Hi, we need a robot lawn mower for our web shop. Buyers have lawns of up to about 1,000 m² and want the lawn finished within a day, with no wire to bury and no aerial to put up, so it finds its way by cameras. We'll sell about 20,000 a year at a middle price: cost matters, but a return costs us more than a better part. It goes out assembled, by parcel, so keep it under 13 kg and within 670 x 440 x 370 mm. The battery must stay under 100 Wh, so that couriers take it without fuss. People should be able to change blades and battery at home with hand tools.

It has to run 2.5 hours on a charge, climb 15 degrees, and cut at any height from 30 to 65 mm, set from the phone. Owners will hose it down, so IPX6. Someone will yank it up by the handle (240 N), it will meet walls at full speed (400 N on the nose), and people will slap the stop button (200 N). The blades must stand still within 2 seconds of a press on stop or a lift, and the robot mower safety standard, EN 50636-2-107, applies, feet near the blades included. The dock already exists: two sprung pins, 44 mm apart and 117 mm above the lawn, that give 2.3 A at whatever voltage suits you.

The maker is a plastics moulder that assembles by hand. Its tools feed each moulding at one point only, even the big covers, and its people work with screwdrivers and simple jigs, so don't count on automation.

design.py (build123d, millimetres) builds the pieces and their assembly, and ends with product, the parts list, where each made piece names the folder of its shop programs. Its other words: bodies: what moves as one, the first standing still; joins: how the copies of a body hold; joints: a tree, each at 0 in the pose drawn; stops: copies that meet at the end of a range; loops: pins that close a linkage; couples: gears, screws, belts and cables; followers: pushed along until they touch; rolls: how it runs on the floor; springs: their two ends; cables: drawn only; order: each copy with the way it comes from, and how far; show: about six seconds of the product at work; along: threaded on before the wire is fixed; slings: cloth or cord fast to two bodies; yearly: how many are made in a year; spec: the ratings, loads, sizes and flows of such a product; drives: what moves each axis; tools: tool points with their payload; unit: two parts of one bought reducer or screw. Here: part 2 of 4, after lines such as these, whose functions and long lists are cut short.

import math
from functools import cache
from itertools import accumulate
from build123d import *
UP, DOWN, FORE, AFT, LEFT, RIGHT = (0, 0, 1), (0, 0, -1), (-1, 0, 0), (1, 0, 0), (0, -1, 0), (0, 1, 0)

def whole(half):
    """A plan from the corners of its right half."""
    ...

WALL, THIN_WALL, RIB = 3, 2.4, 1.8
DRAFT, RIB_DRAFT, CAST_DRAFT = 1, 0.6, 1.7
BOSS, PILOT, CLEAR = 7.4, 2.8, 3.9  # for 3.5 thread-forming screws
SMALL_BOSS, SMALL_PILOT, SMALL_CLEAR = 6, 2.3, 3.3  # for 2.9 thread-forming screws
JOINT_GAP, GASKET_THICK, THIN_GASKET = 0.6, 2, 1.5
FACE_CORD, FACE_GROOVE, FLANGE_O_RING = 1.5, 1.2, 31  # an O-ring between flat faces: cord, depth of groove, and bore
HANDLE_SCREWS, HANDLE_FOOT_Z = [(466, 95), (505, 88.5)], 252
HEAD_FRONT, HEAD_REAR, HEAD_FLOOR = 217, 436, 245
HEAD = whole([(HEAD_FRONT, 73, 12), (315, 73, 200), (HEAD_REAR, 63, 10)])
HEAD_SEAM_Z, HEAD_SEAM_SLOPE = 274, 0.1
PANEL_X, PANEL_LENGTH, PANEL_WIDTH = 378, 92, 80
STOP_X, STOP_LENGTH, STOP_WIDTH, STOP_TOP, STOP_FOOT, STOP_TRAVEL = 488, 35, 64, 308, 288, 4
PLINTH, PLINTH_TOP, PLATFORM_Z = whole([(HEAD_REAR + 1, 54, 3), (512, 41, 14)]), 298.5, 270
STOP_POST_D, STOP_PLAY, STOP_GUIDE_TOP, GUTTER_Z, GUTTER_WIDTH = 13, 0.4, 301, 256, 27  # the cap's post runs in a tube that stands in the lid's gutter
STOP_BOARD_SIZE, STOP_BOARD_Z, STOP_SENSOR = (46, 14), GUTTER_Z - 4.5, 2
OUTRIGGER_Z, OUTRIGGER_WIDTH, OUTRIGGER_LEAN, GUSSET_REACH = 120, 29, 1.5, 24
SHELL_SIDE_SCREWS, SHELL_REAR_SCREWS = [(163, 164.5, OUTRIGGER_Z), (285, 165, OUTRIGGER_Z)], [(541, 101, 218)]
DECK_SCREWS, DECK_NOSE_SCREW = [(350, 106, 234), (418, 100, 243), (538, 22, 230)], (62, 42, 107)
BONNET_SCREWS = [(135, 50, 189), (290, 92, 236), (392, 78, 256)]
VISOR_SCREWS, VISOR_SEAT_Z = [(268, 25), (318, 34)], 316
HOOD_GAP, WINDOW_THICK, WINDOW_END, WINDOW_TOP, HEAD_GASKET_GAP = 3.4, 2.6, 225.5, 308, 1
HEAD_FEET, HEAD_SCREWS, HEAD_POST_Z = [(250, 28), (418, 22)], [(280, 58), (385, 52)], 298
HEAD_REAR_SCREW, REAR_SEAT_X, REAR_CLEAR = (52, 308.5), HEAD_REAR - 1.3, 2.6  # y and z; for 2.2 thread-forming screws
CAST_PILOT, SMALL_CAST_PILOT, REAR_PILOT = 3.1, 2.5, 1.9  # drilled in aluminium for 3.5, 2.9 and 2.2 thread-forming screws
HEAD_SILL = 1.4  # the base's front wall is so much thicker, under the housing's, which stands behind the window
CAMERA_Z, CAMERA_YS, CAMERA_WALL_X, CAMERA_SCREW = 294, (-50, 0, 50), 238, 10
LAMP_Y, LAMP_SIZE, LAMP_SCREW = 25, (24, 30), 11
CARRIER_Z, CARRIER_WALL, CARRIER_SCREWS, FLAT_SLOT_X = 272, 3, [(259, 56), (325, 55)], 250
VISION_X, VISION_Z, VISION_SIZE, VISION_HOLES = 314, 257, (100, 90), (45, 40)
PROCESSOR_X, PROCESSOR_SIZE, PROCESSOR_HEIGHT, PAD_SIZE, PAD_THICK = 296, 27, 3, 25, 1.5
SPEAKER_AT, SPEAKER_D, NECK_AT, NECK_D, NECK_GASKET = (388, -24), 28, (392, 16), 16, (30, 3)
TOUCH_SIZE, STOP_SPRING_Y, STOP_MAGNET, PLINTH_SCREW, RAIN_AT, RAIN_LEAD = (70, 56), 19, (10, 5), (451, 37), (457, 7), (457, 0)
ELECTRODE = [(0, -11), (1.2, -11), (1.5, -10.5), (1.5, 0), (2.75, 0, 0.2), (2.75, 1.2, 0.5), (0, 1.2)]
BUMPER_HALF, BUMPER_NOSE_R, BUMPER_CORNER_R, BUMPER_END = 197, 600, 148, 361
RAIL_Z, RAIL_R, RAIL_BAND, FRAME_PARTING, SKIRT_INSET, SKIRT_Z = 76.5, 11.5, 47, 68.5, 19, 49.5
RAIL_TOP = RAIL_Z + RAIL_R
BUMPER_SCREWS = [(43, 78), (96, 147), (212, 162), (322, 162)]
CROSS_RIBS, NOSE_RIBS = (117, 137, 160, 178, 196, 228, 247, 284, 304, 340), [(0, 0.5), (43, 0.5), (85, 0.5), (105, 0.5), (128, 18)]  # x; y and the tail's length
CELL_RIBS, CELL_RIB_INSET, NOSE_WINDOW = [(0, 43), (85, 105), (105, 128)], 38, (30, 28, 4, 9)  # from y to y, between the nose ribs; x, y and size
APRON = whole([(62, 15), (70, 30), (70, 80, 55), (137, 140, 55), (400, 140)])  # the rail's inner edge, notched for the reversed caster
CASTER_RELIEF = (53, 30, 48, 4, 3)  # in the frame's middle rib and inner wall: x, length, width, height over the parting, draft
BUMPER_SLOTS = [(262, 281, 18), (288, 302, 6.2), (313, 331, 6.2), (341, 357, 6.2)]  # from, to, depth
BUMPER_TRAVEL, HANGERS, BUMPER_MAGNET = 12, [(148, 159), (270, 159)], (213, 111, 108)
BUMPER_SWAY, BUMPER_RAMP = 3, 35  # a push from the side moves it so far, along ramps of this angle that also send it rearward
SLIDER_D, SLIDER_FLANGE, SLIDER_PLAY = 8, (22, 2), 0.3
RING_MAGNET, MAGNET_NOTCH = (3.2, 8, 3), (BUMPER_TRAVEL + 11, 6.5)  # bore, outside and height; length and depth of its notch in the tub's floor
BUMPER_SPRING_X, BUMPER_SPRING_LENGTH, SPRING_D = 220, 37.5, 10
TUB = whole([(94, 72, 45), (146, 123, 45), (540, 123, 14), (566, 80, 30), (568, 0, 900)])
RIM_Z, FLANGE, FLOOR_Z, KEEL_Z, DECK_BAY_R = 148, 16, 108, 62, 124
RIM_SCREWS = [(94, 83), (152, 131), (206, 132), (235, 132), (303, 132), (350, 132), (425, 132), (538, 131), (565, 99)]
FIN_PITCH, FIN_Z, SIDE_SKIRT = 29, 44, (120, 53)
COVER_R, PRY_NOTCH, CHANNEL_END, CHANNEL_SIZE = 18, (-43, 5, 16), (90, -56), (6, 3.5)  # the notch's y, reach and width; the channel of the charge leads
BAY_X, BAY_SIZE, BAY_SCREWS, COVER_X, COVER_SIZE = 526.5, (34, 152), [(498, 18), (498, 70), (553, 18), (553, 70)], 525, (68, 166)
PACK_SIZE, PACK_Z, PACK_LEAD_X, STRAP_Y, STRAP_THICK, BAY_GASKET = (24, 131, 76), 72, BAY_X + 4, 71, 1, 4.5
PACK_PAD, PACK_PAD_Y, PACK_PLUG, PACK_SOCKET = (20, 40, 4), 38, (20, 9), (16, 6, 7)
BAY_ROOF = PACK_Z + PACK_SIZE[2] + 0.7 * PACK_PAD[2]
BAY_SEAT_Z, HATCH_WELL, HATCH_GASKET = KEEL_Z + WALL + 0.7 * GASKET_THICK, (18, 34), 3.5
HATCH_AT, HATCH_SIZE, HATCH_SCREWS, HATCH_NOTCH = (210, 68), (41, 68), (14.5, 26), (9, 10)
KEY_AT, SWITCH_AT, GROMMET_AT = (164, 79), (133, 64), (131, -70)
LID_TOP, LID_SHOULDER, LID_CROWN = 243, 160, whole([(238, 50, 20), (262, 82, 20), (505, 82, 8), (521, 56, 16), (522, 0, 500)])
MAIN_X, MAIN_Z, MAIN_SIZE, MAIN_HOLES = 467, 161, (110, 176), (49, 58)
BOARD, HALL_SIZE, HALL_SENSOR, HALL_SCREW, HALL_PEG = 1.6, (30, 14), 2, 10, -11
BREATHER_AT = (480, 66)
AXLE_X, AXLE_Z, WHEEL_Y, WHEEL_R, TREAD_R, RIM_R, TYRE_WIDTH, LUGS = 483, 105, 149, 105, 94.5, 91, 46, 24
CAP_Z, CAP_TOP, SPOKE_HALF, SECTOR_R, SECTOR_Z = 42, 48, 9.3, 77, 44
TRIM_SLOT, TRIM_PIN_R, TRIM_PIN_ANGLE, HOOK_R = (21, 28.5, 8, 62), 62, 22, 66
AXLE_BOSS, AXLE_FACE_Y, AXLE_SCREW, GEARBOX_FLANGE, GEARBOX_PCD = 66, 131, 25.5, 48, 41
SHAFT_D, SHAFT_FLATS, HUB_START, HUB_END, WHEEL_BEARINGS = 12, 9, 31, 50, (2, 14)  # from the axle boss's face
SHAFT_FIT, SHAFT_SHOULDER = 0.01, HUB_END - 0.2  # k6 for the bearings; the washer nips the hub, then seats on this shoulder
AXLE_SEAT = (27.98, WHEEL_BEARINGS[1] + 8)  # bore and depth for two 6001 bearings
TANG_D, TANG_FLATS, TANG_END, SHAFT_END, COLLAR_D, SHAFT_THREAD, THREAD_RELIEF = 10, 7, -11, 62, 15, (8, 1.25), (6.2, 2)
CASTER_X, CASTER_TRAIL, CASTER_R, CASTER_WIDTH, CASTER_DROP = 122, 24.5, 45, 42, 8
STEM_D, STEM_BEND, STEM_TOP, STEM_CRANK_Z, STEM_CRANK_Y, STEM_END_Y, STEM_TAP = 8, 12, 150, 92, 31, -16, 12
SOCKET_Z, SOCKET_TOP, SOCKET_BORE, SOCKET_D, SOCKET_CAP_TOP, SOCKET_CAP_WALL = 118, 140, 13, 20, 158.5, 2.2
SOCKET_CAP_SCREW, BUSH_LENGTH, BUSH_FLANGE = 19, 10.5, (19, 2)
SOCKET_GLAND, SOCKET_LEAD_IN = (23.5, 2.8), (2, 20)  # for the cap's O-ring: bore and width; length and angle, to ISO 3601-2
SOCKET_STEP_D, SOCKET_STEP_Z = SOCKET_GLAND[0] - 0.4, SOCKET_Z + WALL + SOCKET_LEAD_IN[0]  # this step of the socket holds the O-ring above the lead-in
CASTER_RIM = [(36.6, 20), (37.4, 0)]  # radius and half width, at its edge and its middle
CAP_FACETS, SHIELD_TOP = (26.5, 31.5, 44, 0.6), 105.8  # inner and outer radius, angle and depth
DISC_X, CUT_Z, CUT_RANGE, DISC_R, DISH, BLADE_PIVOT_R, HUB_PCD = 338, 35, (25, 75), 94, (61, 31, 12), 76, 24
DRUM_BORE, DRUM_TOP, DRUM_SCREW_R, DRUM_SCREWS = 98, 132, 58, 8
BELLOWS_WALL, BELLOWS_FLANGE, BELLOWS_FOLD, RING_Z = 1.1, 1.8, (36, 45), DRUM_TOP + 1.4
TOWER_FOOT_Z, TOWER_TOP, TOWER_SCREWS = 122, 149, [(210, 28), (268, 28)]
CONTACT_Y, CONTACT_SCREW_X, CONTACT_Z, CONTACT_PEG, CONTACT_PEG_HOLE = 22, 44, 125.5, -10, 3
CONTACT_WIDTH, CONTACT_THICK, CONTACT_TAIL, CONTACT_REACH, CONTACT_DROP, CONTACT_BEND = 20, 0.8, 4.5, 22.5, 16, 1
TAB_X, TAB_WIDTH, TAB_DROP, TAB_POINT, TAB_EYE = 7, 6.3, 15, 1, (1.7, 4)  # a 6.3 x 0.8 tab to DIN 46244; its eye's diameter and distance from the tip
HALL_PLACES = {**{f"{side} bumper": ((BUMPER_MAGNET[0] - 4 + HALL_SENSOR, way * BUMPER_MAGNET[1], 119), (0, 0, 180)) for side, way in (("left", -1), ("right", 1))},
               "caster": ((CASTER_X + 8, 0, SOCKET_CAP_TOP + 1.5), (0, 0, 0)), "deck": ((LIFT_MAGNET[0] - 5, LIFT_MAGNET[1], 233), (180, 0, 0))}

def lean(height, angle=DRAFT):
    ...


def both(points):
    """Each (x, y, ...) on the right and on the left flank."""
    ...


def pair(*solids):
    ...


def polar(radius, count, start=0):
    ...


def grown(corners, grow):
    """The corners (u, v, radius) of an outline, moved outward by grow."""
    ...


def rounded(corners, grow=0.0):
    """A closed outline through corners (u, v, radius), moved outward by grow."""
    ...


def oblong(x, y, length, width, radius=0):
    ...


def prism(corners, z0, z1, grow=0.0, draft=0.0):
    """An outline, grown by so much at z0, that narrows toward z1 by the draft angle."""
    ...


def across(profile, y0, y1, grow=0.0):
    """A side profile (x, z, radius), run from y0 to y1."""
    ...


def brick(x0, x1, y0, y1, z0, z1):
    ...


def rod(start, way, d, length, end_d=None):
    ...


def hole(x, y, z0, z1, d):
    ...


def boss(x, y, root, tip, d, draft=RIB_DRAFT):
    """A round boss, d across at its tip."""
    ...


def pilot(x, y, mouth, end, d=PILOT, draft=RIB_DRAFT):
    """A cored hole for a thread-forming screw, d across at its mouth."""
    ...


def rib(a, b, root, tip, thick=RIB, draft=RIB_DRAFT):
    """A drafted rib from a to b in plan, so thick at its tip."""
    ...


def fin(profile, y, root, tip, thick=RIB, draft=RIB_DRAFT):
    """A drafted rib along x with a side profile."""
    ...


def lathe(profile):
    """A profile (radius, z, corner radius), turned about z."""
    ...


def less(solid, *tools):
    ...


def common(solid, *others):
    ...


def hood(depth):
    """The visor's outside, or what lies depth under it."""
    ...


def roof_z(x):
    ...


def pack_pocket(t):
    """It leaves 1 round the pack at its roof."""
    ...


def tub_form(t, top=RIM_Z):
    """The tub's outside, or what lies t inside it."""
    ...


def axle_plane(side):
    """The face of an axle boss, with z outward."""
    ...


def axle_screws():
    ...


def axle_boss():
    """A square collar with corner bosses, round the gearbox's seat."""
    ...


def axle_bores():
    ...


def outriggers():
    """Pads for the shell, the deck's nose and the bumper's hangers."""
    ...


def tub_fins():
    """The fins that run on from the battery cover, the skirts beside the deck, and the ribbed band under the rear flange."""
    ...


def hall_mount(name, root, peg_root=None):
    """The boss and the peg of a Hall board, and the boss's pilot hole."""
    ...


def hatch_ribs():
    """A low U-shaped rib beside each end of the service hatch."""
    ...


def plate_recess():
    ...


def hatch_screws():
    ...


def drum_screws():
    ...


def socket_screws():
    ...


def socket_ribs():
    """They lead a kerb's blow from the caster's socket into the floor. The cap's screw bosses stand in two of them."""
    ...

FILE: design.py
def cable_forks():
    """They carry the leads along both walls, clear of the moving deck."""
    root, seat, top = FLOOR_Z + WALL - 1, 142, 158
    profile = [(79, root), (80, top), (83, top), (83.5, seat), (105, seat), (105.5, top), (108.5, top), (109.5, root)]
    return pair(*(Rot(0, 0, 90) * fin(profile, -x, root, top) for x in (275, 360)))


def main_screws():
    return both([(MAIN_X + u * MAIN_HOLES[0], MAIN_HOLES[1]) for u in (-1, 1)])


def make_tub():
    floor, seat, bay_top = FLOOR_Z + WALL, BAY_SEAT_Z, BAY_ROOF + WALL
    halls = [hall_mount(name, floor - 1, floor + MAGNET_NOTCH[1] - 1) for name in ("left bumper", "right bumper")]
    posts, on_bay = main_screws()[:2], main_screws()[2:]
    with BuildPart() as tub:
        add([tub_form(0), less(prism(oblong(BAY_X, 0, *BAY_SIZE, 3), RIM_Z - 1, bay_top, 2), pack_pocket(0))])
        add([less(prism(TUB, RIM_Z - WALL, RIM_Z, FLANGE), prism(TUB, 140, 150, -1.5)), less(prism(TUB, RIM_Z - 1, RIM_Z + 1.8, 4.8), prism(TUB, 140, 150, 3.3))])
        add([tub_form(WALL, RIM_Z + 12), plate_recess()], mode=Mode.SUBTRACT)
        add(outriggers() + tub_fins() + hatch_ribs() + socket_ribs() + cable_forks() + [axle_plane(side) * s for side in (1, -1) for s in axle_boss()])
        # Drum for the cutting deck, caster socket and its ring
        add([boss(DISC_X, 0, floor - 1, DRUM_TOP, DRUM_BORE + 2 * WALL), boss(CASTER_X, 0, SOCKET_Z + 1, SOCKET_TOP, SOCKET_D), boss(CASTER_X, 0, SOCKET_Z + 1, SOCKET_STEP_Z, SOCKET_STEP_D, DRAFT),
             common(lathe([(35.4, floor - 1), (35.6, 103), (37.8, 103), (38, floor - 1)]).moved(Pos(CASTER_X, 0)), prism(TUB, 112, 100, -1.2, DRAFT))])
        # Bosses and floor ribs  #
        add([*(boss(x, y, floor - 1, RING_Z, BOSS) for x, y in drum_screws()), *(boss(x, y, floor - 1, TOWER_FOOT_Z, BOSS) for x, y in both(TOWER_SCREWS)),
             *(boss(x, y, floor - 1, floor + 7, SMALL_BOSS) for x, y in hatch_screws()), *(boss(x, y, seat + 1, seat + 13, BOSS) for x, y in both(BAY_SCREWS)),
             *(boss(BAY_X, y, PACK_Z + 1, PACK_Z + 12, SMALL_BOSS) for y in (STRAP_Y, -STRAP_Y)), *(boss(x, y, bay_top - 1, MAIN_Z, SMALL_BOSS) for x, y in on_bay),
             *(boss(x, y, floor - 1, MAIN_Z - 8, 10, DRAFT) for x, y in posts), *(boss(x, y, MAIN_Z - 9, MAIN_Z, SMALL_BOSS) for x, y in posts),
             *(s for solids, _ in halls for s in solids), rib((184, -121), (184, 121), floor - 1, floor + 9), rib((246, -121), (246, -40), floor - 1, floor + 9),
             rib((246, 121), (246, 40), floor - 1, floor + 9), *pair(rib((DISC_X, 51), (DISC_X, 121), floor - 1, floor + 9))])
        add([boss(DISC_X, 0, FLOOR_Z - 1, DRUM_TOP + 1, DRUM_BORE), hole(CASTER_X, 0, SOCKET_Z - 1, SOCKET_TOP + 1, SOCKET_BORE), hole(*GROMMET_AT, 110, 125, 12),
             prism(oblong(PACK_LEAD_X, 0, PACK_PLUG[1] + 0.2, PACK_PLUG[0] + 0.2), 140, 160), prism(oblong(*SWITCH_AT, 13, 19.3), 110, 125), prism(oblong(*KEY_AT, 16.2, 30.2), 110, 125), prism(oblong(*HATCH_AT, 9.2, 16.2), 110, 125),
             *(boss(x, y, FLOOR_Z - 1, MAIN_Z - 11, 5, DRAFT) for x, y in posts), *(axle_plane(side) * s for side in (1, -1) for s in axle_bores())], mode=Mode.SUBTRACT)
        add([*(hole(x, y, RIM_Z - 4, RIM_Z + 1, CLEAR) for x, y in both(RIM_SCREWS)), *(hole(x, y, z - 4, z + 1, CLEAR) for x, y, z in both([*SHELL_SIDE_SCREWS, DECK_NOSE_SCREW])),
             *(pilot(x, y, RAIL_TOP, RAIL_TOP + 15.5, 3.4) for x, y in both(HANGERS)), *(pilot(x, y, OUTRIGGER_Z, RAIL_TOP + 18, 4.4) for x, y in both(HANGERS)),
             *(pilot(x, y, RING_Z, floor + 3) for x, y in drum_screws()), *(pilot(x, y, TOWER_FOOT_Z, floor) for x, y in both(TOWER_SCREWS)),
             *(pilot(x, y, FLOOR_Z, floor + 5, SMALL_PILOT) for x, y in hatch_screws()), *(pilot(x, y, seat, seat + 11) for x, y in both(BAY_SCREWS)),
             *(pilot(BAY_X, y, PACK_Z, PACK_Z + 10, SMALL_PILOT) for y in (STRAP_Y, -STRAP_Y)), *(pilot(x, y, MAIN_Z, MAIN_Z - 8.8, SMALL_PILOT) for x, y in main_screws()),
             *(pilot(x, y, SOCKET_Z + WALL, floor + 2, SMALL_PILOT) for x, y in socket_screws()), *(screw_hole for _, screw_hole in halls)], mode=Mode.SUBTRACT)
    return tub.part


def flat_frame(outer, inner, thick):
    with BuildPart() as frame:
        add(prism(outer, 0, thick))
        add(prism(inner, 0, thick), mode=Mode.SUBTRACT)
    return frame.part


def make_main_gasket():
    return flat_frame(grown(TUB, WALL), grown(TUB, -WALL), GASKET_THICK)


def make_battery_cover():
    front, back = COVER_X - COVER_SIZE[0] / 2, COVER_X + COVER_SIZE[0] / 2
    with BuildPart() as cover:
        add(prism(oblong(COVER_X, 0, *COVER_SIZE, COVER_R), KEEL_Z, KEEL_Z + WALL))
        add([fin([(front + 0.3, KEEL_Z + 1), (front + 0.5, FIN_Z + 2), (front + 14, FIN_Z, 20), (back - 0.5, FIN_Z), (back - 0.3, KEEL_Z + 1)], k * FIN_PITCH, KEEL_Z + 1, FIN_Z, 2.4) for k in (-1, 0, 1)])
        add([fin([(506, KEEL_Z + 1), (519, FIN_Z, 6), (back - 0.5, FIN_Z), (back - 0.3, KEEL_Z + 1)], k * FIN_PITCH, KEEL_Z + 1, FIN_Z, 2.4) for k in (-2, 2)])
        add([boss(x, y, KEEL_Z + 1, BAY_SEAT_Z, BOSS) for x, y in both(BAY_SCREWS)])
        add(Pos(BAY_X, 0, KEEL_Z + WALL) * gasket_lip(BAY_SIZE, 1.1))
        add([hole(x, y, KEEL_Z - 1, KEEL_Z + 5, CLEAR) for x, y in both(BAY_SCREWS)], mode=Mode.SUBTRACT)
    return cover.part


def frame_outlines(opening, web):
    inner = oblong(0, 0, *opening, 3)
    return grown(inner, web), inner


def gasket_lip(opening, height):
    """A cover's gasket is stretched round it."""
    outline = oblong(0, 0, *opening, 3)
    return less(prism(outline, 0, height, 0.3), prism(outline, 0, height, -1.5))


def make_battery_gasket():
    return flat_frame(*frame_outlines(BAY_SIZE, BAY_GASKET), GASKET_THICK)


def make_hatch_gasket():
    return flat_frame(*frame_outlines(HATCH_WELL, HATCH_GASKET), THIN_GASKET)


def pad_outline():
    return oblong(0, 0, *PACK_PAD[:2], 2)


def make_battery_pad():
    """Foam between the pack and the bay's roof takes up the pack's tolerance."""
    with BuildPart() as pad:
        add(prism(pad_outline(), 0, PACK_PAD[2]))
    return pad.part


def strap_outline():
    return oblong(0, 0, 14, 2 * STRAP_Y + 8.6, 3)


def make_battery_strap():
    with BuildPart() as strap:
        add(prism(strap_outline(), 0, STRAP_THICK))
        with Locations((0, STRAP_Y), (0, -STRAP_Y)):
            Hole(SMALL_CLEAR / 2)
    return strap.part


def make_service_hatch():
    """Its outer face is z = 0; the ribs and the rim stand below it."""
    screws = [(x - HATCH_AT[0], y - HATCH_AT[1]) for x, y in hatch_screws()]
    (u, v), notch, depth = (size / 2 for size in HATCH_SIZE), HATCH_NOTCH[0] / 2, HATCH_NOTCH[1]
    outline, panel = whole([(-u, v, 5), (-notch, v, 2.5), (-notch, v - depth, 4), (notch, v - depth, 4), (notch, v, 2.5), (u, v, 5)]), oblong(0, 0, 19, 30, 1)
    with BuildPart() as hatch:
        add(prism(outline, THIN_WALL, -2, 0, DRAFT))
        add(prism(outline, -2, 0, -1.8, DRAFT), mode=Mode.SUBTRACT)
        add([less(prism(panel, 0.5, -2, 1.5), prism(panel, 1, -3)), *(rib((u * 10, v * 5), (u * 19.5, v * 9), 0.5, -2, 1.4) for u in (1, -1) for v in (1, -1)),
             *(rib((u * 10, v * 15.5), (u * 19.5, v * 19), 0.5, -2, 1.4) for u in (1, -1) for v in (1, -1)), *(boss(x, y, 1, THIN_WALL + 1, SMALL_BOSS) for x, y in screws)])
        add(Pos(0, 0, THIN_WALL) * gasket_lip(HATCH_WELL, 0.8))
        add([hole(x, y, -1, 5, SMALL_CLEAR) for x, y in screws], mode=Mode.SUBTRACT)
    return hatch.part


# ---------------------------------------------------------------- Inner lid  #
def lid_posts():
    """Hollow posts, each with the height at which a cover's boss stands on it."""
    return both([*SHELL_REAR_SCREWS, *DECK_SCREWS, *BONNET_SCREWS, *((x, y, HANDLE_FOOT_Z) for x, y in HANDLE_SCREWS)])


def lid_form(t):
    """The lid's dome with its posts, or what lies t inside it."""
    base = rounded(TUB, -t - 0.2).moved(Pos(0, 0, LID_SHOULDER - 0.6 * t))
    dome = Solid.make_loft([rounded(TUB, -t).moved(Pos(0, 0, RIM_Z + 1.35 - t)), base, rounded(LID_CROWN, -0.65 * t).moved(Pos(0, 0, LID_TOP - t))], ruled=True)
    posts = [boss(x, y, LID_SHOULDER - 2 - t, z - t, 14 - 1.8 * t, DRAFT) for x, y, z in lid_posts()]
    platform = prism(whole([(441, 52, 5), (514, 42, 10)]), LID_TOP - 12, PLATFORM_Z - t, 1 - t, 2)
    gutter = prism(oblong(STOP_X + 20, 0, 40 + GUTTER_WIDTH, GUTTER_WIDTH, 8), PLATFORM_Z + 1, GUTTER_Z - t, t, DRAFT)
    return dome.fuse(*posts, less(platform, gutter)).solid()


def stop_guide():
    """A tube round the stop cap's post, slit at the rear so that water and grit leave it."""
    bore = STOP_POST_D + STOP_PLAY + 2 * lean(STOP_GUIDE_TOP - GUTTER_Z - STOP_TRAVEL, DRAFT)
    return less(boss(STOP_X, 0, GUTTER_Z - 1, STOP_GUIDE_TOP, bore + 4), pilot(STOP_X, 0, STOP_GUIDE_TOP, GUTTER_Z, bore, DRAFT), rod((STOP_X, 0, STOP_GUIDE_TOP), DOWN, bore + 1.2, 1, bore - 0.4),
                rib((STOP_X + 4, 0), (STOP_X + 11, 0), STOP_GUIDE_TOP + 1, GUTTER_Z, 2.5))


def post_collar(x, y, z):
    """It leads a cover's boss onto its post."""
    return lathe([(4.1, -0.5), (4.1, 1.2), (4.7, 2), (5.9, 2), (6, -0.5)]).moved(Pos(x, y, z))

def make_inner_lid():
    (deck_mount, deck_pilot), springs = hall_mount("deck", LID_TOP - 2), both([(STOP_X, STOP_SPRING_Y)])
    with BuildPart() as lid:
        add([lid_form(0), less(prism(TUB, RIM_Z, RIM_Z + 8, FLANGE, DRAFT), prism(TUB, RIM_Z - 1, RIM_Z + 5, FLANGE - 2.6, DRAFT))])
        add(lid_form(WALL), mode=Mode.SUBTRACT)
        add([*(boss(x, y, RIM_Z + 6, z, BOSS) for x, y in both(RIM_SCREWS) for z in (RIM_Z, RIM_Z + 13)), *deck_mount, *(post_collar(*at) for at in lid_posts())])
        # The stop button's guide, its springs' pegs, its board's bosses, and ribs from the gutter to the platform's walls
        add([stop_guide(), *(boss(x, y, PLATFORM_Z - 1, PLATFORM_Z + 5, 4.4) for x, y in springs), *(boss(x, y, PLATFORM_Z - 2, STOP_BOARD_Z, SMALL_BOSS) for x, y in springs),
             *pair(*(rib((STOP_X + u, GUTTER_WIDTH / 2 + 1.5), (STOP_X + u, y), PLATFORM_Z - 2, GUTTER_Z) for u, y in ((-6, 44.6), (6, 43))))])
        add([*(pilot(x, y, RIM_Z, RIM_Z + 11) for x, y in both(RIM_SCREWS)), *(hole(x, y, z - 4, z + 1, CLEAR) for x, y, z in lid_posts()),
             *(hole(x, y, LID_TOP - 4, LID_TOP + 1, CLEAR) for x, y in both(HEAD_FEET)), *(hole(x, y, PLATFORM_Z - 4, PLATFORM_Z + 1, CLEAR) for x, y in both([PLINTH_SCREW])),
             hole(*NECK_AT, LID_TOP - 4, LID_TOP + 1, NECK_D), hole(*RAIN_LEAD, PLATFORM_Z - 4, PLATFORM_Z + 1, 12), hole(*BREATHER_AT, LID_TOP - 4, LID_TOP + 1, 12),
             deck_pilot, *(pilot(x, y, STOP_BOARD_Z, PLATFORM_Z - 4, SMALL_PILOT) for x, y in springs)], mode=Mode.SUBTRACT)
    return lid.part


# ---------------------------------------------------------------- Bumper
BUMPER_CORNER_Y = BUMPER_HALF - BUMPER_CORNER_R
BUMPER_CORNER_X = BUMPER_NOSE_R - math.sqrt((BUMPER_NOSE_R - BUMPER_CORNER_R) ** 2 - BUMPER_CORNER_Y**2)


def round_bumper(section, end):
    """A section (inset, z, radius), swept round the nose from one rear end to the other."""
    nose = math.degrees(math.asin(BUMPER_CORNER_Y / (BUMPER_NOSE_R - BUMPER_CORNER_R)))
    corner = Axis((BUMPER_CORNER_X, BUMPER_CORNER_Y, 0), UP)
    face = Face(Plane((BUMPER_CORNER_X, BUMPER_HALF, 0), x_dir=LEFT, z_dir=FORE) * rounded(section))
    flank = [Solid.extrude(face, (end - BUMPER_CORNER_X, 0, 0)), Solid.revolve(face, 90 - nose, corner)]
    return Solid.revolve(face.rotate(corner, 90 - nose), 2 * nose, Axis((BUMPER_NOSE_R, 0, 0), UP)).fuse(*pair(*flank)).solid()


def bumper_front_x(y, inset):
    if y / (BUMPER_NOSE_R - inset) < BUMPER_CORNER_Y / (BUMPER_NOSE_R - BUMPER_CORNER_R):
        return BUMPER_NOSE_R - math.sqrt((BUMPER_NOSE_R - inset) ** 2 - y**2)
    return BUMPER_CORNER_X - math.sqrt((BUMPER_CORNER_R - inset) ** 2 - (y - BUMPER_CORNER_Y) ** 2)


def bumper_side_y(x, inset):
    return BUMPER_CORNER_Y + math.sqrt((BUMPER_CORNER_R - inset) ** 2 - max(BUMPER_CORNER_X - x, 0) ** 2)


def hanger_windows():
    """The springs hold each slider in the V at its window's rear end."""
    ramp = BUMPER_SWAY * math.tan(math.radians(BUMPER_RAMP))
    path = whole([(0, 0, 0.1), (-ramp, BUMPER_SWAY, 0.1), (-BUMPER_TRAVEL, BUMPER_SWAY, 0.1)])
    return [Pos(x, y) * prism(path, RAIL_TOP - WALL - 1, RAIL_TOP + 1, SLIDER_D / 2 + 0.08) for x, y in both(HANGERS)]


def hanger_trays():
    """The frame's plate dips under each hanger: the trays, and the room in them for the slider's flange and its screw."""
    top, (flange, thick), outer, inner = RAIL_TOP - WALL, SLIDER_FLANGE, SKIRT_INSET + 3.2, RAIL_BAND - 2.9
    floor, length = top - thick - 4, BUMPER_TRAVEL + flange + 1
    tray = round_bumper([(outer - 1, floor - THIN_WALL), (inner + 1, floor - THIN_WALL), (inner + 1, top - 1), (outer - 1, top - 1)], BUMPER_END)
    room = round_bumper([(outer + 0.2, floor), (inner - 0.2, floor), (inner, top + 1), (outer, top + 1)], BUMPER_END)
    span = lambda x, y, grow, z0, z1: prism(oblong(x - BUMPER_TRAVEL / 2, y, length, 60), z0, z1, grow, DRAFT)
    return (pair(*(common(tray, span(x, y, THIN_WALL, top, floor - 4)) for x, y in HANGERS)),
            pair(*(common(room, span(x, y, 0.4, top + 2, floor - 1)) for x, y in HANGERS),
                 *(prism(oblong(x - BUMPER_TRAVEL / 2, y, d + BUMPER_TRAVEL, d + 2 * BUMPER_SWAY, d / 2 - 0.5), z, top + 1) for x, y in HANGERS for d, z in ((flange + 1, top - thick - 0.4), (8.6, floor)))))


def make_bumper_rail():
    top, under, y, (*post, seat) = RAIL_TOP, RAIL_TOP - WALL, HANGERS[1][1], BUMPER_MAGNET
    section = [(3, FRAME_PARTING + 0.3), (0, RAIL_Z - 4.5, RAIL_R - 1), (0, top, RAIL_R), (20, top), (20.1, top + 3.5), (22, top + 3.5), (22.1, top), (RAIL_BAND, top), (RAIL_BAND, under),
               (4.3, under, 6.5), (4.1, FRAME_PARTING + 0.3)]
    with BuildPart() as rail:
        add([round_bumper(section, BUMPER_END - 3), less(prism(whole([(36, 161, 112), (BUMPER_END - 3, 161)]), under, top), prism(APRON, under - 1, top + 1))])
        # Screw bosses, spring troughs and magnet posts  #
        add([boss(x, v, top - 1, top + 9, BOSS) for x, v in both(BUMPER_SCREWS)])
        add(pair(rib((BUMPER_SPRING_X - 1.2, y - 7), (BUMPER_SPRING_X - 1.2, y + 7), top - 1, top + 10, 2.2),
                 *(rib((BUMPER_SPRING_X - 2, y + v), (BUMPER_SPRING_X + 9, y + v), top - 1, top + 10) for v in (-6.4, 6.4)),
                 prism(oblong(post[0], post[1] + 14, 12, 40, 3), under, top), boss(*post, top - 1, seat - 9, 10.4), boss(*post, seat - 10, seat, BOSS)))
        add([*hanger_windows(), *(pilot(x, v, under, top + 9) for x, v in both(BUMPER_SCREWS)),
             *pair(pilot(*post, seat, seat - 8.5, SMALL_PILOT), boss(*post, under - 1, seat - 11.5, 5.4))], mode=Mode.SUBTRACT)
    return rail.part


def caster_relief():
    """The room in which the reversed caster turns while the bumper is pushed right in."""
    x, length, width, height, draft = CASTER_RELIEF
    return prism(oblong(x, 0, length, width), SKIRT_Z - 2, FRAME_PARTING + height, 0, draft)


def make_bumper_frame():
    top, part, inset = RAIL_TOP - WALL, FRAME_PARTING, SKIRT_INSET
    section = [(3.2, part), (3.25, part - 1.4), (6.5, 65, 4), (inset, 65), (inset + 0.3, SKIRT_Z), (inset + 2.6, SKIRT_Z), (inset + 3.2, top - WALL), (RAIL_BAND - 2.9, top - WALL), (RAIL_BAND - 2.6, part),
               (RAIL_BAND, part), (RAIL_BAND - 0.3, top), (inset + 0.3, top), (inset, part)]
    outer, inner, wide = BUMPER_HALF - inset - 1.5, BUMPER_HALF - RAIL_BAND + 1.3, BUMPER_HALF - 4.7
    (trays, rooms), (window_x, window_y, *window) = hanger_trays(), NOSE_WINDOW
    with BuildPart() as frame:
        add(round_bumper(section, BUMPER_END - 1))
        add(across([(-5, 40), (-5, 62.5), (108, 62.5), (134, SKIRT_Z - 0.5), (134, 40)], -200, 200), mode=Mode.SUBTRACT)
        # Cross ribs, the deep ribs under the nose, and the low ones between these
        add(trays + pair(*(rib((x, bumper_side_y(x, RAIL_BAND - 1.3)), (x, bumper_side_y(x, inset + 1.5)), top - 1, part + 0.5) for x in CROSS_RIBS)))
        add(pair(*(rib(*((bumper_front_x(y, CELL_RIB_INSET), y) for y in ends), top - 1, part + 4) for ends in CELL_RIBS)))
        for y, tail in NOSE_RIBS:
            x0, x1 = bumper_front_x(y, inset + 1.5), bumper_front_x(y, RAIL_BAND - 1.3)
            nose_rib = fin([(x0, top - 1), (x0, 61), (x0 + 6, 55), (x0 + 6.3, SKIRT_Z - 1), (x1 + tail - 1, SKIRT_Z - 1, 3), (x1 + tail, part), (x1, part), (x1, top - 1)], y, top - 1, SKIRT_Z - 1, 2.2)
            add(pair(nose_rib) if y else nose_rib)
        # Slotted foot guards and end plates ahead of the wheels
        add(pair(rib((285, wide), (BUMPER_END - 1, wide), part, SKIRT_Z, 2.2), rib((252, outer), (286, wide), part, SKIRT_Z, 2.2),
                 *(rib((a, outer), (b, wide), part - 2, SKIRT_Z + 2, 1.6) for a, b in ((307, 307), (336, 336), (312, 331), (331, 312))),
                 *(rib((BUMPER_END - 1.3, inner - 1.3), (BUMPER_END - 1.3, BUMPER_HALF - 2), part, z, 2.2) for z in (SKIRT_Z, RAIL_TOP))))
        add([*rooms, *(hole(x, y, top - 4, top + 1, CLEAR) for x, y in both(BUMPER_SCREWS)), *foot_guard_slots(), caster_relief(),
             *pair(prism(oblong(window_x, window_y, *window, 0.5), top - 4, top + 1))], mode=Mode.SUBTRACT)
    return frame.part


def foot_guard_slots():
    return pair(*(Plane((0, BUMPER_HALF + 2, 57), x_dir=AFT, z_dir=LEFT) * prism(oblong((a + b) / 2, 0, b - a, 5.2), 0, depth + 2, 0, DRAFT) for a, b, depth in BUMPER_SLOTS))


def make_bumper_slider():
    """A flanged bush on which the rail hangs; z = 0 is the flange's upper face."""
    (flange, thick), r, top = SLIDER_FLANGE, SLIDER_D / 2, WALL + SLIDER_PLAY
    with BuildPart() as slider:
        add(lathe([(2.25, -thick), (flange / 2, -thick), (flange / 2, 0), (r, 0), (r, top - 0.4), (r - 0.4, top), (2.25, top)]))
    return slider.part


def make_charge_contact():
    """z = 0 is the underside of its tail, and the origin its screw. The tab hangs through the deck, and takes its lead from below."""
    x, t, half, tip = -CONTACT_REACH, CONTACT_THICK, TAB_WIDTH / 2, -TAB_DROP
    profile = [(TAB_X, 0, CONTACT_BEND), (TAB_X, tip), (TAB_X + t, tip), (TAB_X + t, t, CONTACT_BEND + t), (x - t, t, CONTACT_BEND + t), (x - t, -CONTACT_DROP), (x, -CONTACT_DROP), (x, 0, CONTACT_BEND)]
    beside_tab = Plane.YZ.offset(CONTACT_TAIL) * rounded([(half, 2), (half, tip + TAB_POINT), (half - 2 * TAB_POINT, tip - TAB_POINT), (CONTACT_WIDTH, tip - TAB_POINT), (CONTACT_WIDTH, 2)])
    with BuildPart() as contact:
        add(across(profile, -CONTACT_WIDTH / 2, CONTACT_WIDTH / 2))
        add([hole(0, 0, -1, 2, SMALL_CLEAR), hole(CONTACT_PEG, 0, -1, 2, CONTACT_PEG_HOLE), rod((TAB_X - 1, 0, tip + TAB_EYE[1]), AFT, TAB_EYE[0], 3),
             *pair(Solid.extrude(Face(beside_tab), (TAB_X, 0, 0)))], mode=Mode.SUBTRACT)
    return contact.part


# ---------------------------------------------------------------- Head
def seam_z(x):
    return HEAD_SEAM_Z + (x - HEAD_FRONT) * HEAD_SEAM_SLOPE


def below_seam(lift=0.0):
    return across([(150, 200), (500, 200), (500, seam_z(500) + lift), (150, seam_z(150) + lift)], -120, 120)


def head_plan(front):
    """The head's outline, with its front moved so far back."""
    return whole([(HEAD_FRONT + front, *HEAD[0][1:]), *HEAD[1:3]])


def vision_screws():
    return both([(VISION_X + u * VISION_HOLES[0], VISION_HOLES[1]) for u in (-1, 1)])


def head_lug(y):
    """It stands up inside the housing, for one of the rear screws."""
    top, seam = HEAD_REAR_SCREW[1] + 2.4, seam_z(HEAD_REAR) - 1
    return fin([(HEAD_REAR - 15, HEAD_FLOOR + 2), (HEAD_REAR - 13, top), (HEAD_REAR - 3.45, top), (HEAD_REAR - 3.1, seam), (HEAD_REAR - 2, seam), (HEAD_REAR - 2, HEAD_FLOOR + 2)], y, HEAD_FLOOR + 2, top, 4, 1.2)


def head_base_pilots():
    """Mouth, direction, diameter and depth of each hole that is drilled."""
    return [*((at, FORE, REAR_PILOT, 12) for at in both([(HEAD_REAR - WALL, *HEAD_REAR_SCREW)])), *(((x, y, LID_TOP), UP, CAST_PILOT, 10) for x, y in both(HEAD_FEET)),
            *(((x, y, CARRIER_Z), DOWN, SMALL_CAST_PILOT, 8) for x, y in both(CARRIER_SCREWS)), *(((x, y, VISION_Z), DOWN, SMALL_CAST_PILOT, 9) for x, y in vision_screws())]


@cache
def head_base_casting():
    """The head's heat sink: the carrier stands on its posts, and the air under the bonnet passes its floor and walls."""
    floor = HEAD_FLOOR + WALL
    with BuildPart() as base:
        add(prism(HEAD, 300, HEAD_FLOOR, 0.4, DRAFT))
        add(prism(head_plan(HEAD_SILL), 301, floor, -2.3, CAST_DRAFT), mode=Mode.SUBTRACT)
        add(below_seam(), mode=Mode.INTERSECT)
        # Feet, posts for housing, carrier and board, and the speaker's seat  #
        add([*(boss(x, y, floor - 1, z, 6.8, 3) for x, y in both(HEAD_FEET) for z in (LID_TOP, LID_TOP + 13)), *(boss(x, y, floor - 1, HEAD_POST_Z, 12.4, CAST_DRAFT) for x, y in both(HEAD_SCREWS)),
             *(boss(x, y, floor - 1, CARRIER_Z, 6.8, CAST_DRAFT) for x, y in both(CARRIER_SCREWS)), *(boss(x, y, floor - 1, VISION_Z, SMALL_BOSS, 3) for x, y in vision_screws()),
             head_lug(HEAD_REAR_SCREW[0]), head_lug(-HEAD_REAR_SCREW[0]), less(boss(*SPEAKER_AT, floor - 1, floor + 3, SPEAKER_D + 4.6, 3), boss(*SPEAKER_AT, floor + 4, floor - 2, SPEAKER_D, 5))])
        add([*(boss(x, y, HEAD_FLOOR - 1, HEAD_POST_Z - WALL, 7.6, CAST_DRAFT) for x, y in both(HEAD_SCREWS)),
             boss(*NECK_AT, floor + 1, HEAD_FLOOR - 1, NECK_D, 5), boss(*SPEAKER_AT, floor + 1, HEAD_FLOOR - 1, SPEAKER_D - 6, 5)], mode=Mode.SUBTRACT)
        add([boss(x, y, HEAD_POST_Z + 1, HEAD_POST_Z - 4, CLEAR - 0.2, 5) for x, y in both(HEAD_SCREWS)], mode=Mode.SUBTRACT)
    return base.part


def make_head_base():
    with BuildPart() as base:
        add(head_base_casting())
        add([rod(*pilot_hole) for pilot_hole in head_base_pilots()], mode=Mode.SUBTRACT)
    return base.part


def housing_walls(t, front=WINDOW_THICK):
    return prism(head_plan(front), HEAD_SEAM_Z - 6, 335, 0.2 - t, RIB_DRAFT)


def lens_openings():
    """Through the housing's front wall, for the three cameras and the lamp."""
    lamp = Solid.extrude(Face(Plane.YZ.offset(HEAD_FRONT) * rounded(oblong(LAMP_Y, CAMERA_Z, 18, 14, 4))), (7, 0, 0))
    return [lamp, *(rod((HEAD_FRONT, y, CAMERA_Z), AFT, 21, 7, 20) for y in CAMERA_YS)]


def rear_screw_seats():
    return [s for y in (HEAD_REAR_SCREW[0], -HEAD_REAR_SCREW[0]) for s in (rod((REAR_SEAT_X, y, HEAD_REAR_SCREW[1]), AFT, 7, 4), rod((HEAD_REAR - 4.5, y, HEAD_REAR_SCREW[1]), AFT, REAR_CLEAR, 4))]


def make_head_housing():
    seats = lambda t: [boss(x, y, 340, VISOR_SEAT_Z - t, 7.4 + 1.7 * t, DRAFT) for x, y in both(VISOR_SCREWS)]
    form = lambda t: less(common(housing_walls(t), hood(HOOD_GAP + t)), *seats(t))
    with BuildPart() as housing:
        add(form(0))
        add([form(WALL), below_seam(HEAD_GASKET_GAP)], mode=Mode.SUBTRACT)
        add([common(boss(x, y, 335, HEAD_POST_Z, BOSS), hood(HOOD_GAP + 1.5)) for x, y in both(HEAD_SCREWS)])
        add([*(pilot(x, y, HEAD_POST_Z, roof_z(x) - 10.5) for x, y in both(HEAD_SCREWS)), *(hole(x, y, VISOR_SEAT_Z - 4, VISOR_SEAT_Z + 1, SMALL_CLEAR) for x, y in both(VISOR_SCREWS)),
             prism(oblong(PANEL_X, 0, TOUCH_SIZE[0] + 5, TOUCH_SIZE[1] + 5, 4), 305, 335), *lens_openings(), *rear_screw_seats()], mode=Mode.SUBTRACT)
    return housing.part


def seam_place():
    return Pos(HEAD_FRONT, 0, HEAD_SEAM_Z) * Rot(0, -math.degrees(math.atan(HEAD_SEAM_SLOPE)), 0)


def head_gasket_outlines():
    """As they lie in the sloping seam."""
    outline = lambda plan: [((x - HEAD_FRONT) * math.hypot(1, HEAD_SEAM_SLOPE), y, r) for x, y, r in plan]
    return grown(outline(HEAD), -0.1), grown(outline(head_plan(HEAD_SILL)), -3.1)


def make_head_gasket():
    return flat_frame(*head_gasket_outlines(), THIN_GASKET)


def make_neck_gasket():
    return ring(NECK_D, *NECK_GASKET)


def make_camera_window():
    with BuildPart() as window:
        add(housing_walls(0, 0))
        add(brick(HEAD_FRONT - 5, WINDOW_END, -90, 90, seam_z(WINDOW_END) + 1.1, WINDOW_TOP), mode=Mode.INTERSECT)
        add(housing_walls(0, WINDOW_THICK - 0.1), mode=Mode.SUBTRACT)
    return window.part


def panel_place():
    """z = 0 is the housing's top, under the control panel."""
    slope = math.degrees(math.atan((roof_z(PANEL_X) - roof_z(PANEL_X + 10)) / 10))
    return Pos(PANEL_X, 0, roof_z(PANEL_X)) * Rot(0, slope, 0) * Pos(0, 0, -HOOD_GAP)


def touch_keys():
    return [(-12, 0), (26, -18), (26, 0), (26, 18)]


def make_control_panel():
    with BuildPart() as panel:
        add(prism(oblong(0, 0, PANEL_LENGTH - 0.4, PANEL_WIDTH - 0.2, 11), 0.1, HOOD_GAP, 0, DRAFT))
        # The ring round the start key, and a dimple for each key
        add(lathe([(18, HOOD_GAP + 0.1), (18.5, HOOD_GAP - 0.6), (21, HOOD_GAP - 0.6), (21.5, HOOD_GAP + 0.1)]).moved(Pos(*touch_keys()[0])), mode=Mode.SUBTRACT)
        add([boss(x, y, HOOD_GAP + 0.1, HOOD_GAP - 0.5, 10, 45) for x, y in touch_keys()], mode=Mode.SUBTRACT)
    return panel.part


def camera_screws():
    return [(y + u * CAMERA_SCREW, CAMERA_Z + u * CAMERA_SCREW) for y in CAMERA_YS for u in (1, -1)]


def lamp_screws():
    return [(LAMP_Y, CAMERA_Z + u * LAMP_SCREW) for u in (1, -1)]


@cache
def carrier_casting():
    """A plate that leads the processor's heat to the base's posts, with a wall for the cameras and the lamp."""
    top, x = CARRIER_Z + CARRIER_WALL, CAMERA_WALL_X
    outline = whole([(x - 1, 65, 2), (267, 65, 3), (267, 48, 3), (316, 48, 3), (316, 61, 3), (334, 61, 3)])
    pedestal, low = oblong(PROCESSOR_X, 0, PROCESSOR_SIZE + 2, PROCESSOR_SIZE + 2, 3), VISION_Z + BOARD + PROCESSOR_HEIGHT + 1.2
    with BuildPart() as carrier:
        add([prism(outline, CARRIER_Z, top, 0, 2), prism(oblong(x + 2, 0, 5.4, 129, 1.5), top - 1, CAMERA_Z + 15, 0, 1.2), prism(pedestal, CARRIER_Z + 1, low, 0.6, 3)])
        add([prism(oblong(284, y, 58, 3, 1.2), top - 1, top + 5, 0, 2.5) for y in (-38, -29, -20, 20, 29, 38)])
        add(prism(pedestal, top + 1, low + CARRIER_WALL, -2.4, 4), mode=Mode.SUBTRACT)
        add([*(boss(u, v, top + 1, CARRIER_Z - 1, SMALL_CLEAR, 3) for u, v in both(CARRIER_SCREWS)),
             *(prism(oblong(FLAT_SLOT_X, y * 0.9, 5, 16, 2), CARRIER_Z - 1, top + 1, 0, -3) for y in CAMERA_YS)], mode=Mode.SUBTRACT)
    return carrier.part


CAMERA_SEAT, LAMP_SEAT, LENS_BORE = CAMERA_WALL_X + 3.6, CAMERA_WALL_X + 0.4, 15
SEAT_Z = CAMERA_Z - 15.5


def make_camera_carrier():
    with BuildPart() as carrier:
        add(carrier_casting())
        # Both faces of the wall are milled square, and its holes drilled and tapped
        add([brick(CAMERA_SEAT, CAMERA_SEAT + 3, -70, 70, SEAT_Z, 320), brick(LAMP_SEAT - 3, LAMP_SEAT, -70, 70, SEAT_Z, 320)], mode=Mode.SUBTRACT)
        add([*(rod((230, y, CAMERA_Z), AFT, LENS_BORE, 15) for y in CAMERA_YS), *(rod((230, y, z), AFT, 2, 15) for y, z in camera_screws() + lamp_screws())], mode=Mode.SUBTRACT)
    return carrier.part


def make_thermal_pad():
    """A silicone-free gap filler, so that nothing fogs the lenses."""
    with BuildPart() as pad:
        add(prism(oblong(0, 0, PAD_SIZE, PAD_SIZE, 1), 0, PAD_THICK))
    return pad.part


# ---------------------------------------------------------------- Stop button
def stop_outline():
    return oblong(STOP_X, 0, STOP_LENGTH, STOP_WIDTH, 10)


def make_stop_housing():
    under = PLINTH_TOP - THIN_WALL
    form = lambda t, foot: Solid.make_loft([rounded(PLINTH, g - t).moved(Pos(0, 0, z)) for g, z in ((0, foot), (-0.4, PLINTH_TOP - 2 - 0.5 * t), (-2.2 + 0.5 * t, PLINTH_TOP - t))], ruled=True)
    with BuildPart() as housing:
        add(form(0, PLATFORM_Z))
        add(form(THIN_WALL, PLATFORM_Z - 1), mode=Mode.SUBTRACT)
        # The cap's collar, the screw bosses and the rain electrodes' seats  #
        add([prism(stop_outline(), under + 1, STOP_FOOT + 2, 2.3, DRAFT), *(boss(x, y, under + 1, PLATFORM_Z, BOSS) for x, y in both([PLINTH_SCREW])),
             *(boss(x, y, under + 1, under - 3, 7, DRAFT) for x, y in both([RAIN_AT]))])
        add([prism(stop_outline(), STOP_FOOT + 1, PLINTH_TOP + 1, 0.6, RIB_DRAFT), *(pilot(x, y, PLATFORM_Z, under - 2) for x, y in both([PLINTH_SCREW])),
             *(pilot(x, y, PLINTH_TOP, under - 5, 3.2) for x, y in both([RAIN_AT]))], mode=Mode.SUBTRACT)
    return housing.part


def make_stop_cap():
    foot, under, tip, (d, height) = STOP_FOOT, STOP_TOP - THIN_WALL, GUTTER_Z + STOP_TRAVEL, STOP_MAGNET
    with BuildPart() as cap:
        add(prism(stop_outline(), foot, STOP_TOP, 0.05, RIB_DRAFT))
        fillet(cap.edges().group_by(Axis.Z)[-1], 2)
        add(prism(stop_outline(), foot, foot + 2, 1.8))
        add(prism(stop_outline(), foot - 1, under, -2, RIB_DRAFT), mode=Mode.SUBTRACT)
        # The magnet's post, which guides the cap and stops it, and the springs' pegs  #
        add([boss(STOP_X, 0, under + 1, tip, STOP_POST_D, DRAFT), *(boss(STOP_X, y, under + 1, under - 8, 4.4) for y in (STOP_SPRING_Y, -STOP_SPRING_Y))])
        add([pilot(STOP_X, 0, tip, tip + height + 0.2, d + 0.35, DRAFT), boss(STOP_X, 0, tip, under, d - 2.2, DRAFT)], mode=Mode.SUBTRACT)
    return cap.part


def make_rain_electrode():
    with BuildPart() as pin:
        add(lathe(ELECTRODE))
    return pin.part


# ---------------------------------------------------------------- Drive wheels: z runs outward from the tyre's inner face
WHEEL_OFFSET = WHEEL_Y - AXLE_FACE_Y


def flatted(d, flats, z0, z1):
    return common(hole(0, 0, z0, z1, d), brick(-d, d, -flats / 2, flats / 2, z0, z1))


def thrice(*solids):
    return [Rot(0, 0, 120 * k) * s for k in range(3) for s in solids]


def hook_place():
    return Rot(0, 0, 30) * Pos(HOOK_R, 0)


def make_wheel_body():
    start, end = HUB_START - WHEEL_OFFSET, HUB_END - WHEEL_OFFSET
    section = [(RIM_R, 0), (RIM_R - 0.4, CAP_Z), (RIM_R - 3, CAP_Z), (RIM_R - 3.6, 3.4, 2), (22.6, 3.4), (22.4, start + WALL), (9.4, start + WALL), (9.2, end), (0, end), (0, start), (19.2, start), (19.5, 0)]
    with BuildPart() as body:
        add(lathe(section))
        add([Rot(0, 0, 15 + 30 * k) * fin([(21, 2), (RIM_R - 2, 2), (RIM_R - 2, 36), (21, end - 2)], 0, 2, 36) for k in range(12)])
        add([Rot(0, 0, 15 + 60 * k) * rib((8, 0), (22, 0), start + 1, end - 2) for k in range(6)])
        add([flatted(SHAFT_D + 0.06, SHAFT_FLATS + 0.06, start - 1, end + 1), *thrice(hook_place() * brick(-2.3, 1.2, -5.4, 5.4, -1, 5))], mode=Mode.SUBTRACT)
    return body.part


def make_tyre():
    middle = TYRE_WIDTH / 2
    tooth = lambda z, less_by, tip: Wire.make_polygon([(TREAD_R - 2, -3.2 + less_by, z), (tip, -1.8 + less_by, z), (tip, 1.8 - less_by, z), (TREAD_R - 2, 3.2 - less_by, z)])
    lug = lambda way: Solid.make_loft([tooth(middle, 0, WHEEL_R), tooth(middle + way * (middle - 2), 0.25, WHEEL_R - 0.25), tooth(middle + way * (middle - 0.3), 0.3, WHEEL_R - 3)], ruled=True)
    with BuildPart() as tyre:
        add(lathe([(RIM_R, 0), (TREAD_R - 0.3, 0), (TREAD_R + 0.2, middle), (TREAD_R - 0.3, TYRE_WIDTH), (RIM_R + 0.6, TYRE_WIDTH), (RIM_R + 0.5, CAP_Z), (RIM_R - 0.4, CAP_Z)]))
        add([Rot(0, 0, (k + row / 2) * 360 / LUGS) * lug(way) for row, way in ((0, 1), (1, -1)) for k in range(LUGS)])
    return tyre.part


def sector(grow, z):
    """The outline of the field between the upright spoke and the next one clockwise."""
    half, radius = SPOKE_HALF - grow, SECTOR_R + grow
    face = (Face(Wire.make_circle(radius)) & Face(Wire.make_polygon([(half, half / math.sqrt(3)), (half, 150), (150, 150), (150, half / math.sqrt(3) - (150 - half) / math.sqrt(3))]))).face()
    return face.fillet_2d(3 + grow, face.vertices()).outer_wire().moved(Pos(0, 0, z))


def hook_windows():
    """The openings over the hooks' barbs."""
    ends = [rounded(oblong((x0 + x1) / 2, 0, x1 - x0, width)).moved(Pos(0, 0, z)) for x0, x1, width, z in ((1.05, 5.5, 10.2, -0.1), (0.55, 7.5, 12, SECTOR_Z + 1))]
    return thrice(hook_place() * Solid.make_loft(ends, ruled=True))


def make_wheel_cap():
    face = lambda t, foot: lathe([(0, foot), (RIM_R + 0.2 - t, foot), (RIM_R + 0.1 - t, TYRE_WIDTH - t), (SECTOR_R + 4, CAP_TOP - 0.6 - t, 20), (30, CAP_TOP - t, 300), (0, CAP_TOP - t)])
    fields = lambda t: thrice(Solid.make_loft([sector(0.4 + 0.4 * t, SECTOR_Z - t), sector(5 + 0.4 * t, CAP_TOP + 1 - t)], ruled=True))
    hook = across([(-1.7, SECTOR_Z - 1), (-0.7, -3), (0.6, -3), (1.9, -0.5), (1.9, SECTOR_Z - 1)], -6, 6)
    with BuildPart() as cap:
        add(less(face(0, CAP_Z), *fields(0)))
        add(less(face(2.2, CAP_Z - 1), *fields(2.2)), mode=Mode.SUBTRACT)
        add(thrice(hook_place() * common(hook, rib((-5, 0), (5, 0), SECTOR_Z, -3, 9))))
        add(hook_windows() + thrice(*(hole(x, y, SECTOR_Z - 3, SECTOR_Z + 1, 3.2) for x, y in trim_pins())), mode=Mode.SUBTRACT)
    return cap.part


def trim_pins():
    """Two pins, one each side of the field's middle line."""
    return [(TRIM_PIN_R * math.cos(a), TRIM_PIN_R * math.sin(a)) for a in (math.radians(30 + way * TRIM_PIN_ANGLE) for way in (1, -1))]


def make_left_wheel_trim():
    x0, x1, y0, y1 = TRIM_SLOT
    slot = [(x0, y0, 6), (x1, y0 - 1, 1), (x1, y1 - 1, 1), (x0, y1, 1)]
    with BuildPart() as trim:
        add(Solid.make_loft([sector(0, SECTOR_Z), sector(-0.3, SECTOR_Z + 2)], ruled=True))
        add([prism(slot, SECTOR_Z - 1, SECTOR_Z + 3), Solid.make_loft([rounded(slot, g).moved(Pos(0, 0, SECTOR_Z + z)) for g, z in ((0.6, 1.1), (3.6, 2.1))], ruled=True)], mode=Mode.SUBTRACT)
        add([boss(x, y, SECTOR_Z + 1, SECTOR_Z - 2, 3) for x, y in trim_pins()])
    return trim.part


def make_right_wheel_trim():
    with BuildPart() as trim:
        add(make_left_wheel_trim())
        mirror(about=Plane.YZ, mode=Mode.REPLACE)
    return trim.part

# ---------------------------------------------------------------- Axles: z runs outward from the axle boss's face
@cache
def axle_housing_moulding():
    square, end = oblong(0, 0, AXLE_BOSS, AXLE_BOSS, 8), AXLE_SEAT[1]
    with BuildPart() as housing:
        add(prism(square, 0, WHEEL_OFFSET - 1.5, 0, DRAFT))
        add(prism(square, WHEEL_OFFSET, WALL, -2.6, DRAFT), mode=Mode.SUBTRACT)
        add([lathe([(0, 1), (17.2, 1), (16.9, end + 2), (15.2, end + 2.6), (15, end + 7.5), (0, end + 7.5)]), *(Rot(0, 0, 90 * k) * rib((16, 0), (31.5, 0), 2, WHEEL_OFFSET - 3, 2) for k in range(4))])
        # The cored bore, and the seat of a 12 x 24 x 5 lip seal  #
        add([lathe([(0, 0), (14.6, 0), (13.85, 0.8), (13.62, end), (11, end), (11, end + 2), (11.98, end + 2), (11.98, end + 7), (12.4, end + 7.5), (0, end + 7.5)]),
             less(hole(0, 0, 0, FACE_GROOVE, FLANGE_O_RING + 4), hole(0, 0, -1, 2, FLANGE_O_RING - 0.2)), *(hole(x, y, -1, 4, CLEAR) for x, y in axle_screws()),
             *(hole(x, y, -1, 4, 3.3) for x, y in polar(GEARBOX_PCD / 2, 4, 45))], mode=Mode.SUBTRACT)
    return housing.part


def make_axle_housing():
    with BuildPart() as housing:
        add(axle_housing_moulding())
        add(hole(0, 0, 0, AXLE_SEAT[1], AXLE_SEAT[0]), mode=Mode.SUBTRACT)
    return housing.part


def shaft_profile():
    """Radius and z along the wheel shaft, from the gearbox's end."""
    inner, outer, r, tang, collar = WHEEL_BEARINGS[0] + 8, WHEEL_BEARINGS[1], (SHAFT_D + SHAFT_FIT) / 2, TANG_D / 2, COLLAR_D / 2
    thread, neck, shoulder, run_out = SHAFT_THREAD[0] / 2, THREAD_RELIEF[0] / 2, SHAFT_SHOULDER, SHAFT_SHOULDER + THREAD_RELIEF[1]
    return [(tang - 0.5, TANG_END), (tang, TANG_END + 0.5), (tang, 1.2), (r - 0.4, 1.2), (r, 1.9), (r, inner), (collar, inner), (collar, outer), (r, outer), (r, shoulder - 0.6), (r - 0.6, shoulder),
            (neck, shoulder), (neck, run_out), (thread, run_out), (thread, SHAFT_END - 0.9), (neck, SHAFT_END)]


def make_wheel_shaft():
    with BuildPart() as shaft:
        add(lathe([(0, TANG_END), *shaft_profile(), (0, SHAFT_END)]))
        add(pair(brick(-9, 9, SHAFT_FLATS / 2, 9, HUB_START, HUB_END), brick(-9, 9, TANG_FLATS / 2, 9, TANG_END - 1, 0)), mode=Mode.SUBTRACT)
    return shaft.part


# ---------------------------------------------------------------- Caster
def stem_path():
    """Corners of the stem, from its top to the end of the axle."""
    return [Vector(0, 0, STEM_TOP), Vector(0, 0, STEM_CRANK_Z), Vector(0, STEM_CRANK_Y, STEM_CRANK_Z), Vector(CASTER_TRAIL, STEM_CRANK_Y, CASTER_R), Vector(CASTER_TRAIL, STEM_END_Y, CASTER_R)]


def make_caster_stem():
    corners = stem_path()
    with BuildPart() as stem:
        with BuildLine() as path:
            FilletPolyline(*corners, radius=STEM_BEND)
        with BuildSketch(Plane(corners[0], z_dir=DOWN)):
            Circle(STEM_D / 2)
        sweep(path=path.line)
        add([rod(corners[0], DOWN, 4, STEM_TAP), rod(corners[-1], RIGHT, 4, STEM_TAP)], mode=Mode.SUBTRACT)
    return stem.part


def make_caster_shield():
    """Pressed on the stem and seated on its bend, it carries the nose's weight and keeps grass out of the socket."""
    top, bore = SOCKET_Z - 2, STEM_D / 2 - 0.04
    with BuildPart() as shield:
        add(lathe([(bore, STEM_CRANK_Z + STEM_BEND), (4.5, 103.4), (28, 103.4, 1), (28.2, 99), (30.4, 99), (30.2, SHIELD_TOP, 3), (7.6, SHIELD_TOP, 0.4), (7.4, top), (4.4, top), (4.3, top - 4), (bore, top - 4.5)]))
    return shield.part


def make_caster_bush():
    """z = 0 is the flange's inner face. The socket cap shuts the upper bush in; the lower one is longer than the caster's drop, so the shield keeps it in."""
    bore, outside, (flange, thick) = STEM_D / 2 + 0.1, SOCKET_BORE / 2 + 0.04, BUSH_FLANGE
    with BuildPart() as bush:
        add(lathe([(bore, thick - 0.5), (bore + 0.4, thick), (flange / 2, thick), (flange / 2, 0), (outside, 0), (outside, 3.1 - BUSH_LENGTH), (outside - 0.4, -BUSH_LENGTH),
                   (bore + 0.3, -BUSH_LENGTH), (bore, 2.5 - BUSH_LENGTH)]))
    return bush.part


def make_socket_cap():
    """Closes the caster's socket over a greased O-ring, which enters by a lead-in with rounded edges, and carries the lift sensor."""
    (x, _, z), _ = HALL_PLACES["caster"]
    x, foot, bush, top = x - CASTER_X, SOCKET_Z + WALL, SOCKET_TOP + BUSH_FLANGE[1] + 0.1, SOCKET_CAP_TOP
    under, screw = top - SOCKET_CAP_WALL, x + HALL_SCREW
    gland, roof = SOCKET_GLAND[0] / 2, SOCKET_STEP_Z + SOCKET_GLAND[1]
    mouth = gland + lean(*SOCKET_LEAD_IN)
    with BuildPart() as cap:
        add(lathe([(0, foot), (14.2, foot), (14.1, roof + 2.3), (12.7, roof + 4.3), (12.4, bush + 1), (11, bush + 3), (10.8, top), (0, top)]))
        add([prism(oblong(0, 0, 9, 2 * SOCKET_CAP_SCREW + 9, 4), foot, foot + WALL), boss(screw, 0, foot, z, SMALL_BOSS), rib((9, 0), (screw - 2, 0), foot, top - 0.5),
             boss(x + HALL_PEG, 0, top - 1, z, 4), boss(x + HALL_PEG, 0, z, z + 1.5, 2)])
        add([lathe([(0, foot - 1), (mouth + 1, foot - 1), (mouth + 1, foot), (mouth, foot, 0.4), (gland, SOCKET_STEP_Z, 1), (gland, roof), (10.4, roof),
                    (10.2, bush), (8.7, bush), (8.5, under), (0, under)]), pilot(screw, 0, z, z - 10, SMALL_PILOT),
             boss(screw, 0, foot, z - 9, 2.8), *(hole(0, y, foot - 1, foot + 4, SMALL_CLEAR) for y in (SOCKET_CAP_SCREW, -SOCKET_CAP_SCREW))], mode=Mode.SUBTRACT)
    return cap.part


def mirrored_in_z(half):
    return [*half, *((p[0], -p[1], *p[2:]) for p in reversed(half) if p[1])]


def make_caster_wheel():
    """With seats for two 608 bearings."""
    with BuildPart() as wheel:
        add(lathe(mirrored_in_z([(9.3, 0), (9.5, 9), (10.95, 9), (11.01, 15.5), (11.4, 16), (13.6, 16), (13.8, 1.4), (33.4, 1.4), (33.8, CASTER_RIM[0][1]), *CASTER_RIM])))
    return wheel.part


def make_caster_tyre():
    half = CASTER_WIDTH / 2
    with BuildPart() as tyre:
        with BuildSketch(Plane.XZ):
            with BuildLine():
                Polyline(*mirrored_in_z([(38.5, half), (35.6, half), (35.6, CASTER_RIM[0][1]), *CASTER_RIM]))
                for way in (1, -1):
                    Spline((CASTER_R, 0), (43.3, way * 13), (38.5, way * half), tangents=[(0, way), (-1, way * 0.6)])
            make_face()
        revolve(axis=Axis.Z)
    return tyre.part
